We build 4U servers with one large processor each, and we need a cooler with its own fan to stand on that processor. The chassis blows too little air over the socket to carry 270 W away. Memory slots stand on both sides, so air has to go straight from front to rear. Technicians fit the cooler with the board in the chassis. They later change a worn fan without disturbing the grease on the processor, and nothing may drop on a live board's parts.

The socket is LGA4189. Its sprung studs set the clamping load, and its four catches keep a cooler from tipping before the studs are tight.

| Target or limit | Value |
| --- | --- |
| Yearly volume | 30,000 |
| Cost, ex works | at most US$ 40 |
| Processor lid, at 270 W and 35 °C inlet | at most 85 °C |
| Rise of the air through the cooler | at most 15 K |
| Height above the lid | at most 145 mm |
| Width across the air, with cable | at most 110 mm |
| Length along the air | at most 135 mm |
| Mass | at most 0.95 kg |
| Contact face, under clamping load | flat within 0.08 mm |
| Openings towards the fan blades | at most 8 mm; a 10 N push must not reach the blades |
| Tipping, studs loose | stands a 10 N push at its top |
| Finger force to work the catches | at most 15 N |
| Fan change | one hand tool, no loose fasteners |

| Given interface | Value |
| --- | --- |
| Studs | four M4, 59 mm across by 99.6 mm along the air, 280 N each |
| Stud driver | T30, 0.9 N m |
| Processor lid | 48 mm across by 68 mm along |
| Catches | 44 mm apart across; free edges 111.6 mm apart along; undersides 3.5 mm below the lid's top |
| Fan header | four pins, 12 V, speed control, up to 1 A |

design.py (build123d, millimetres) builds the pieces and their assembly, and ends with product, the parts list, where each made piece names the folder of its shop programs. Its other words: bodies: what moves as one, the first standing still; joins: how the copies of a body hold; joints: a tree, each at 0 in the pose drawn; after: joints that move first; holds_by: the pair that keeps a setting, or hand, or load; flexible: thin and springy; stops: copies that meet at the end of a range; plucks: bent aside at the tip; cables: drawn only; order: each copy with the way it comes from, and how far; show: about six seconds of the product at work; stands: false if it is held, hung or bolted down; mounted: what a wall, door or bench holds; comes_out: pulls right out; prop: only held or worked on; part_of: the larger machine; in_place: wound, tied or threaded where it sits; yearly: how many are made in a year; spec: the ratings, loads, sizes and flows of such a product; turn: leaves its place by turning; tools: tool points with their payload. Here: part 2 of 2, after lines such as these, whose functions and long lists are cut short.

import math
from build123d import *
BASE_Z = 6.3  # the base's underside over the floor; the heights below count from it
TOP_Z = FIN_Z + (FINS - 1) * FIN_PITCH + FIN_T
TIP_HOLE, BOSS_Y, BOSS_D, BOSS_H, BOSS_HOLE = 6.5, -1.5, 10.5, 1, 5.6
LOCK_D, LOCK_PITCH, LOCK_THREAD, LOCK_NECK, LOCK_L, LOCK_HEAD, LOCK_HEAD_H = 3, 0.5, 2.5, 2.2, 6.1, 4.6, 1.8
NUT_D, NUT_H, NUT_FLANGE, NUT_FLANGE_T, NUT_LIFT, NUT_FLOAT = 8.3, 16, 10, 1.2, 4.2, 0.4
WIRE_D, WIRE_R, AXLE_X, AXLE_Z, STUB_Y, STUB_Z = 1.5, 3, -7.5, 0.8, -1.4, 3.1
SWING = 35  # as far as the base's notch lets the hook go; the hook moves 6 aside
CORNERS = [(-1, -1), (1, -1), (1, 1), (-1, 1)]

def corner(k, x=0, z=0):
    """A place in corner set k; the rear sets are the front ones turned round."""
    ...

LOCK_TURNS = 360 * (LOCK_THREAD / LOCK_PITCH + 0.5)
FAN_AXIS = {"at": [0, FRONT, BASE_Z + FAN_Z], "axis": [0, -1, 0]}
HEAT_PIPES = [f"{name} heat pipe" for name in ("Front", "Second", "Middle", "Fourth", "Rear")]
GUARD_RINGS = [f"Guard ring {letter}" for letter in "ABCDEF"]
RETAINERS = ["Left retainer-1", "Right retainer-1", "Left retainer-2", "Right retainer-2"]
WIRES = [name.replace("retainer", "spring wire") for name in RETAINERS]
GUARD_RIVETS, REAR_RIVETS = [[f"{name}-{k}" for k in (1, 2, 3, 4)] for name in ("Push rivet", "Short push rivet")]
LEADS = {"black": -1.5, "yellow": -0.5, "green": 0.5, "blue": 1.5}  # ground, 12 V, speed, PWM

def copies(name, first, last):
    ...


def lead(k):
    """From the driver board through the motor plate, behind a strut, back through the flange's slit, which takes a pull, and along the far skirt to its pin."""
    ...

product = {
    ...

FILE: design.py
    "joints": [
        {"name": "lock", "type": "screw", "on": "sink", "moves": "lock screw", "at": [0, BOSS_Y, BASE_Z + TOP_Z], "axis": [0, 0, 1],
         "pitch": LOCK_PITCH, "range": [0, LOCK_TURNS], "comes_out": True},  # once out of its nut it stays in the holder, and leaves with it
        {"name": "lift", "type": "slide", "on": "sink", "moves": "holder", "at": [0, BOSS_Y, BASE_Z + TOP_Z], "axis": [0, 0, 1],
         "range": [0, 100], "comes_out": True, "after": {"lock": LOCK_TURNS}, "holds_by": "hand"},  # the fan comes off to bare the front nuts
        {"name": "fan", "type": "hinge", "on": "holder", "moves": "rotor", **FAN_AXIS},
        *[{"name": f"latch {k + 1}", "type": "hinge", "on": "sink", "moves": f"wire {k + 1}", "at": list(corner(k, AXLE_X, AXLE_Z).position),
           "axis": [0, -CORNERS[k][0], 0], "range": [0, SWING], "holds_by": [WIRES[k], RETAINERS[k]]} for k in range(4)],
        *[{"name": f"nut {k + 1}", "type": "turn-slide", "on": "sink", "moves": f"nut {k + 1}", "at": list(corner(k).position), "axis": [0, 0, 1],
           "range": {"slide": [0, NUT_LIFT], "turn": [0, 360]}} for k in range(4)],  # each floats in its cage, and turns without end down the server's stud
    ],

    "stops": [{"joint": f"latch {k + 1}", "at": at, "between": [WIRES[k], RETAINERS[k]]} for k in range(4) for at in (0, SWING)],
    "plucks": [[WIRES[k], RETAINERS[k]] for k in range(4)],  # the rear leg springs over the detent's ridge
    "cables": [{"d": 1, "finish": f"{colour} plastic", "through": lead(k)} for colour, k in LEADS.items()],
    "order": [
        {"put": ["Contact plate-1"]},
        {"put": ["Base frame-1"], "from": [0, 0, 1], "travel": 15},
        *[{"put": [f"{pipe}-1"], "from": [0, 0, 1], "travel": 130} for pipe in HEAT_PIPES],
        {"put": ["Pipe cover-1"], "from": [0, 0, 1], "travel": 125},
        {"put": copies("Cover screw", 1, 4), "from": [0, 0, 1], "travel": 125},
        {"put": ["Fin stack-1"], "from": [0, 0, 1], "travel": 95},  # dry; a needle then lays paste up each channel
        {"group": "top", "steps": [{"put": ["Top plate-1"]}, {"put": ["Clinch nut-1"], "from": [0, 0, -1], "travel": 5}]},
        {"put": ["@top"], "from": [0, 0, 1], "travel": 15},
        *[step for k in range(4) for step in (
            {"group": f"corner {k + 1}", "steps": [{"put": [RETAINERS[k]]}, {"put": [f"Nut-{k + 1}"], "from": [0, 0, -1], "travel": 25},
                                                   {"put": [WIRES[k]], "in_place": "opened"}]},
            {"put": [f"@corner {k + 1}"], "path": [[0, 0, 6], [0, CORNERS[k][1] * 30, 0]]})],
        {"group": "guard", "steps": [{"put": [f"{name}-1" for name in GUARD_RINGS]}, {"put": copies("Guard rib", 1, 2), "from": [0, -1, 0], "travel": 10}]},
        {"group": "holder", "steps": [
            {"put": ["Fan frame-1"]},
            {"group": "motor", "steps": [{"put": ["Fan motor stator-1", "Fan motor rotor-1"]}, {"put": ["Rotor bush-1"], "from": [0, -1, 0], "travel": 10}]},  # as supplied
            {"put": ["@motor"], "from": [0, -1, 0], "travel": 30},
            {"put": ["Circlip-1"], "from": [0, 1, 0], "travel": 10},
            {"put": ["Impeller-1"], "from": [0, -1, 0], "travel": 25},
            {"put": ["@guard"], "from": [0, -1, 0], "travel": 10},
            {"put": GUARD_RIVETS, "from": [0, -1, 0], "travel": 15},
            {"group": "shroud", "steps": [{"put": ["Shroud-1"]}, {"put": ["Lock sleeve-1", "Lock screw-1"], "from": [0, 0, -1], "travel": 15}]},
            {"put": ["@shroud"], "from": [0, 1, 0], "travel": 10},
            {"put": REAR_RIVETS, "from": [0, 1, 0], "travel": 90},
            {"put": ["Label-1"], "from": [0, 0, 1], "travel": 5},
            {"put": ["Fan plug-1"], "from": [-1, 0, 0], "travel": 20}]},
        {"put": ["@holder"], "from": [0, 0, 1], "travel": 135},
        {"put": ["Thermal grease-1"], "from": [0, 0, -1], "travel": 10},
        {"put": ["Processor-1"], "from": [0, 0, -1], "travel": 10},
    ],
    "show": [
        {"move": {f"latch {k}": SWING for k in range(1, 5)}, "seconds": 0.8},
        {"move": {f"latch {k}": 0 for k in range(1, 5)}, "seconds": 0.8},
        {"move": {"fan": 2160}, "seconds": 4.5, "steady": True},
    ],
    "stands": False, "mounted": ["Processor-1"], "part_of": "4U server",  # the bolster's four studs hold the cooler down on the processor
    "spec": {
        "volts": 12, "watts": 7, "rpm": 5000, "grams": 820,
        "mates": [["Fan frame-1", "fan 92"], ["Shroud-1", "fan 92 seat"], ["Base frame-1", "LGA4189"], ["Nut-1", "M4"]],
        "loads": [{"on": "Base frame-1", "newtons": 280, "way": [0, 0, -1], "at": list(corner(k).position)} for k in range(4)],  # the bolster's springs
        "air": {"in": [0, -1, 0], "watts": 270, "rise": 12, "inlet": 35},
        # the fan's swap; it also bares the front nuts, and with four nuts undone and four wires swung in, the sink lifts off by its fin stack
        "swap": {"pull": [0, 0, 1], "grip": "Shroud-1", "release": "lock", "tools": True, "undo": ["Lock screw-1"]},
    },
}
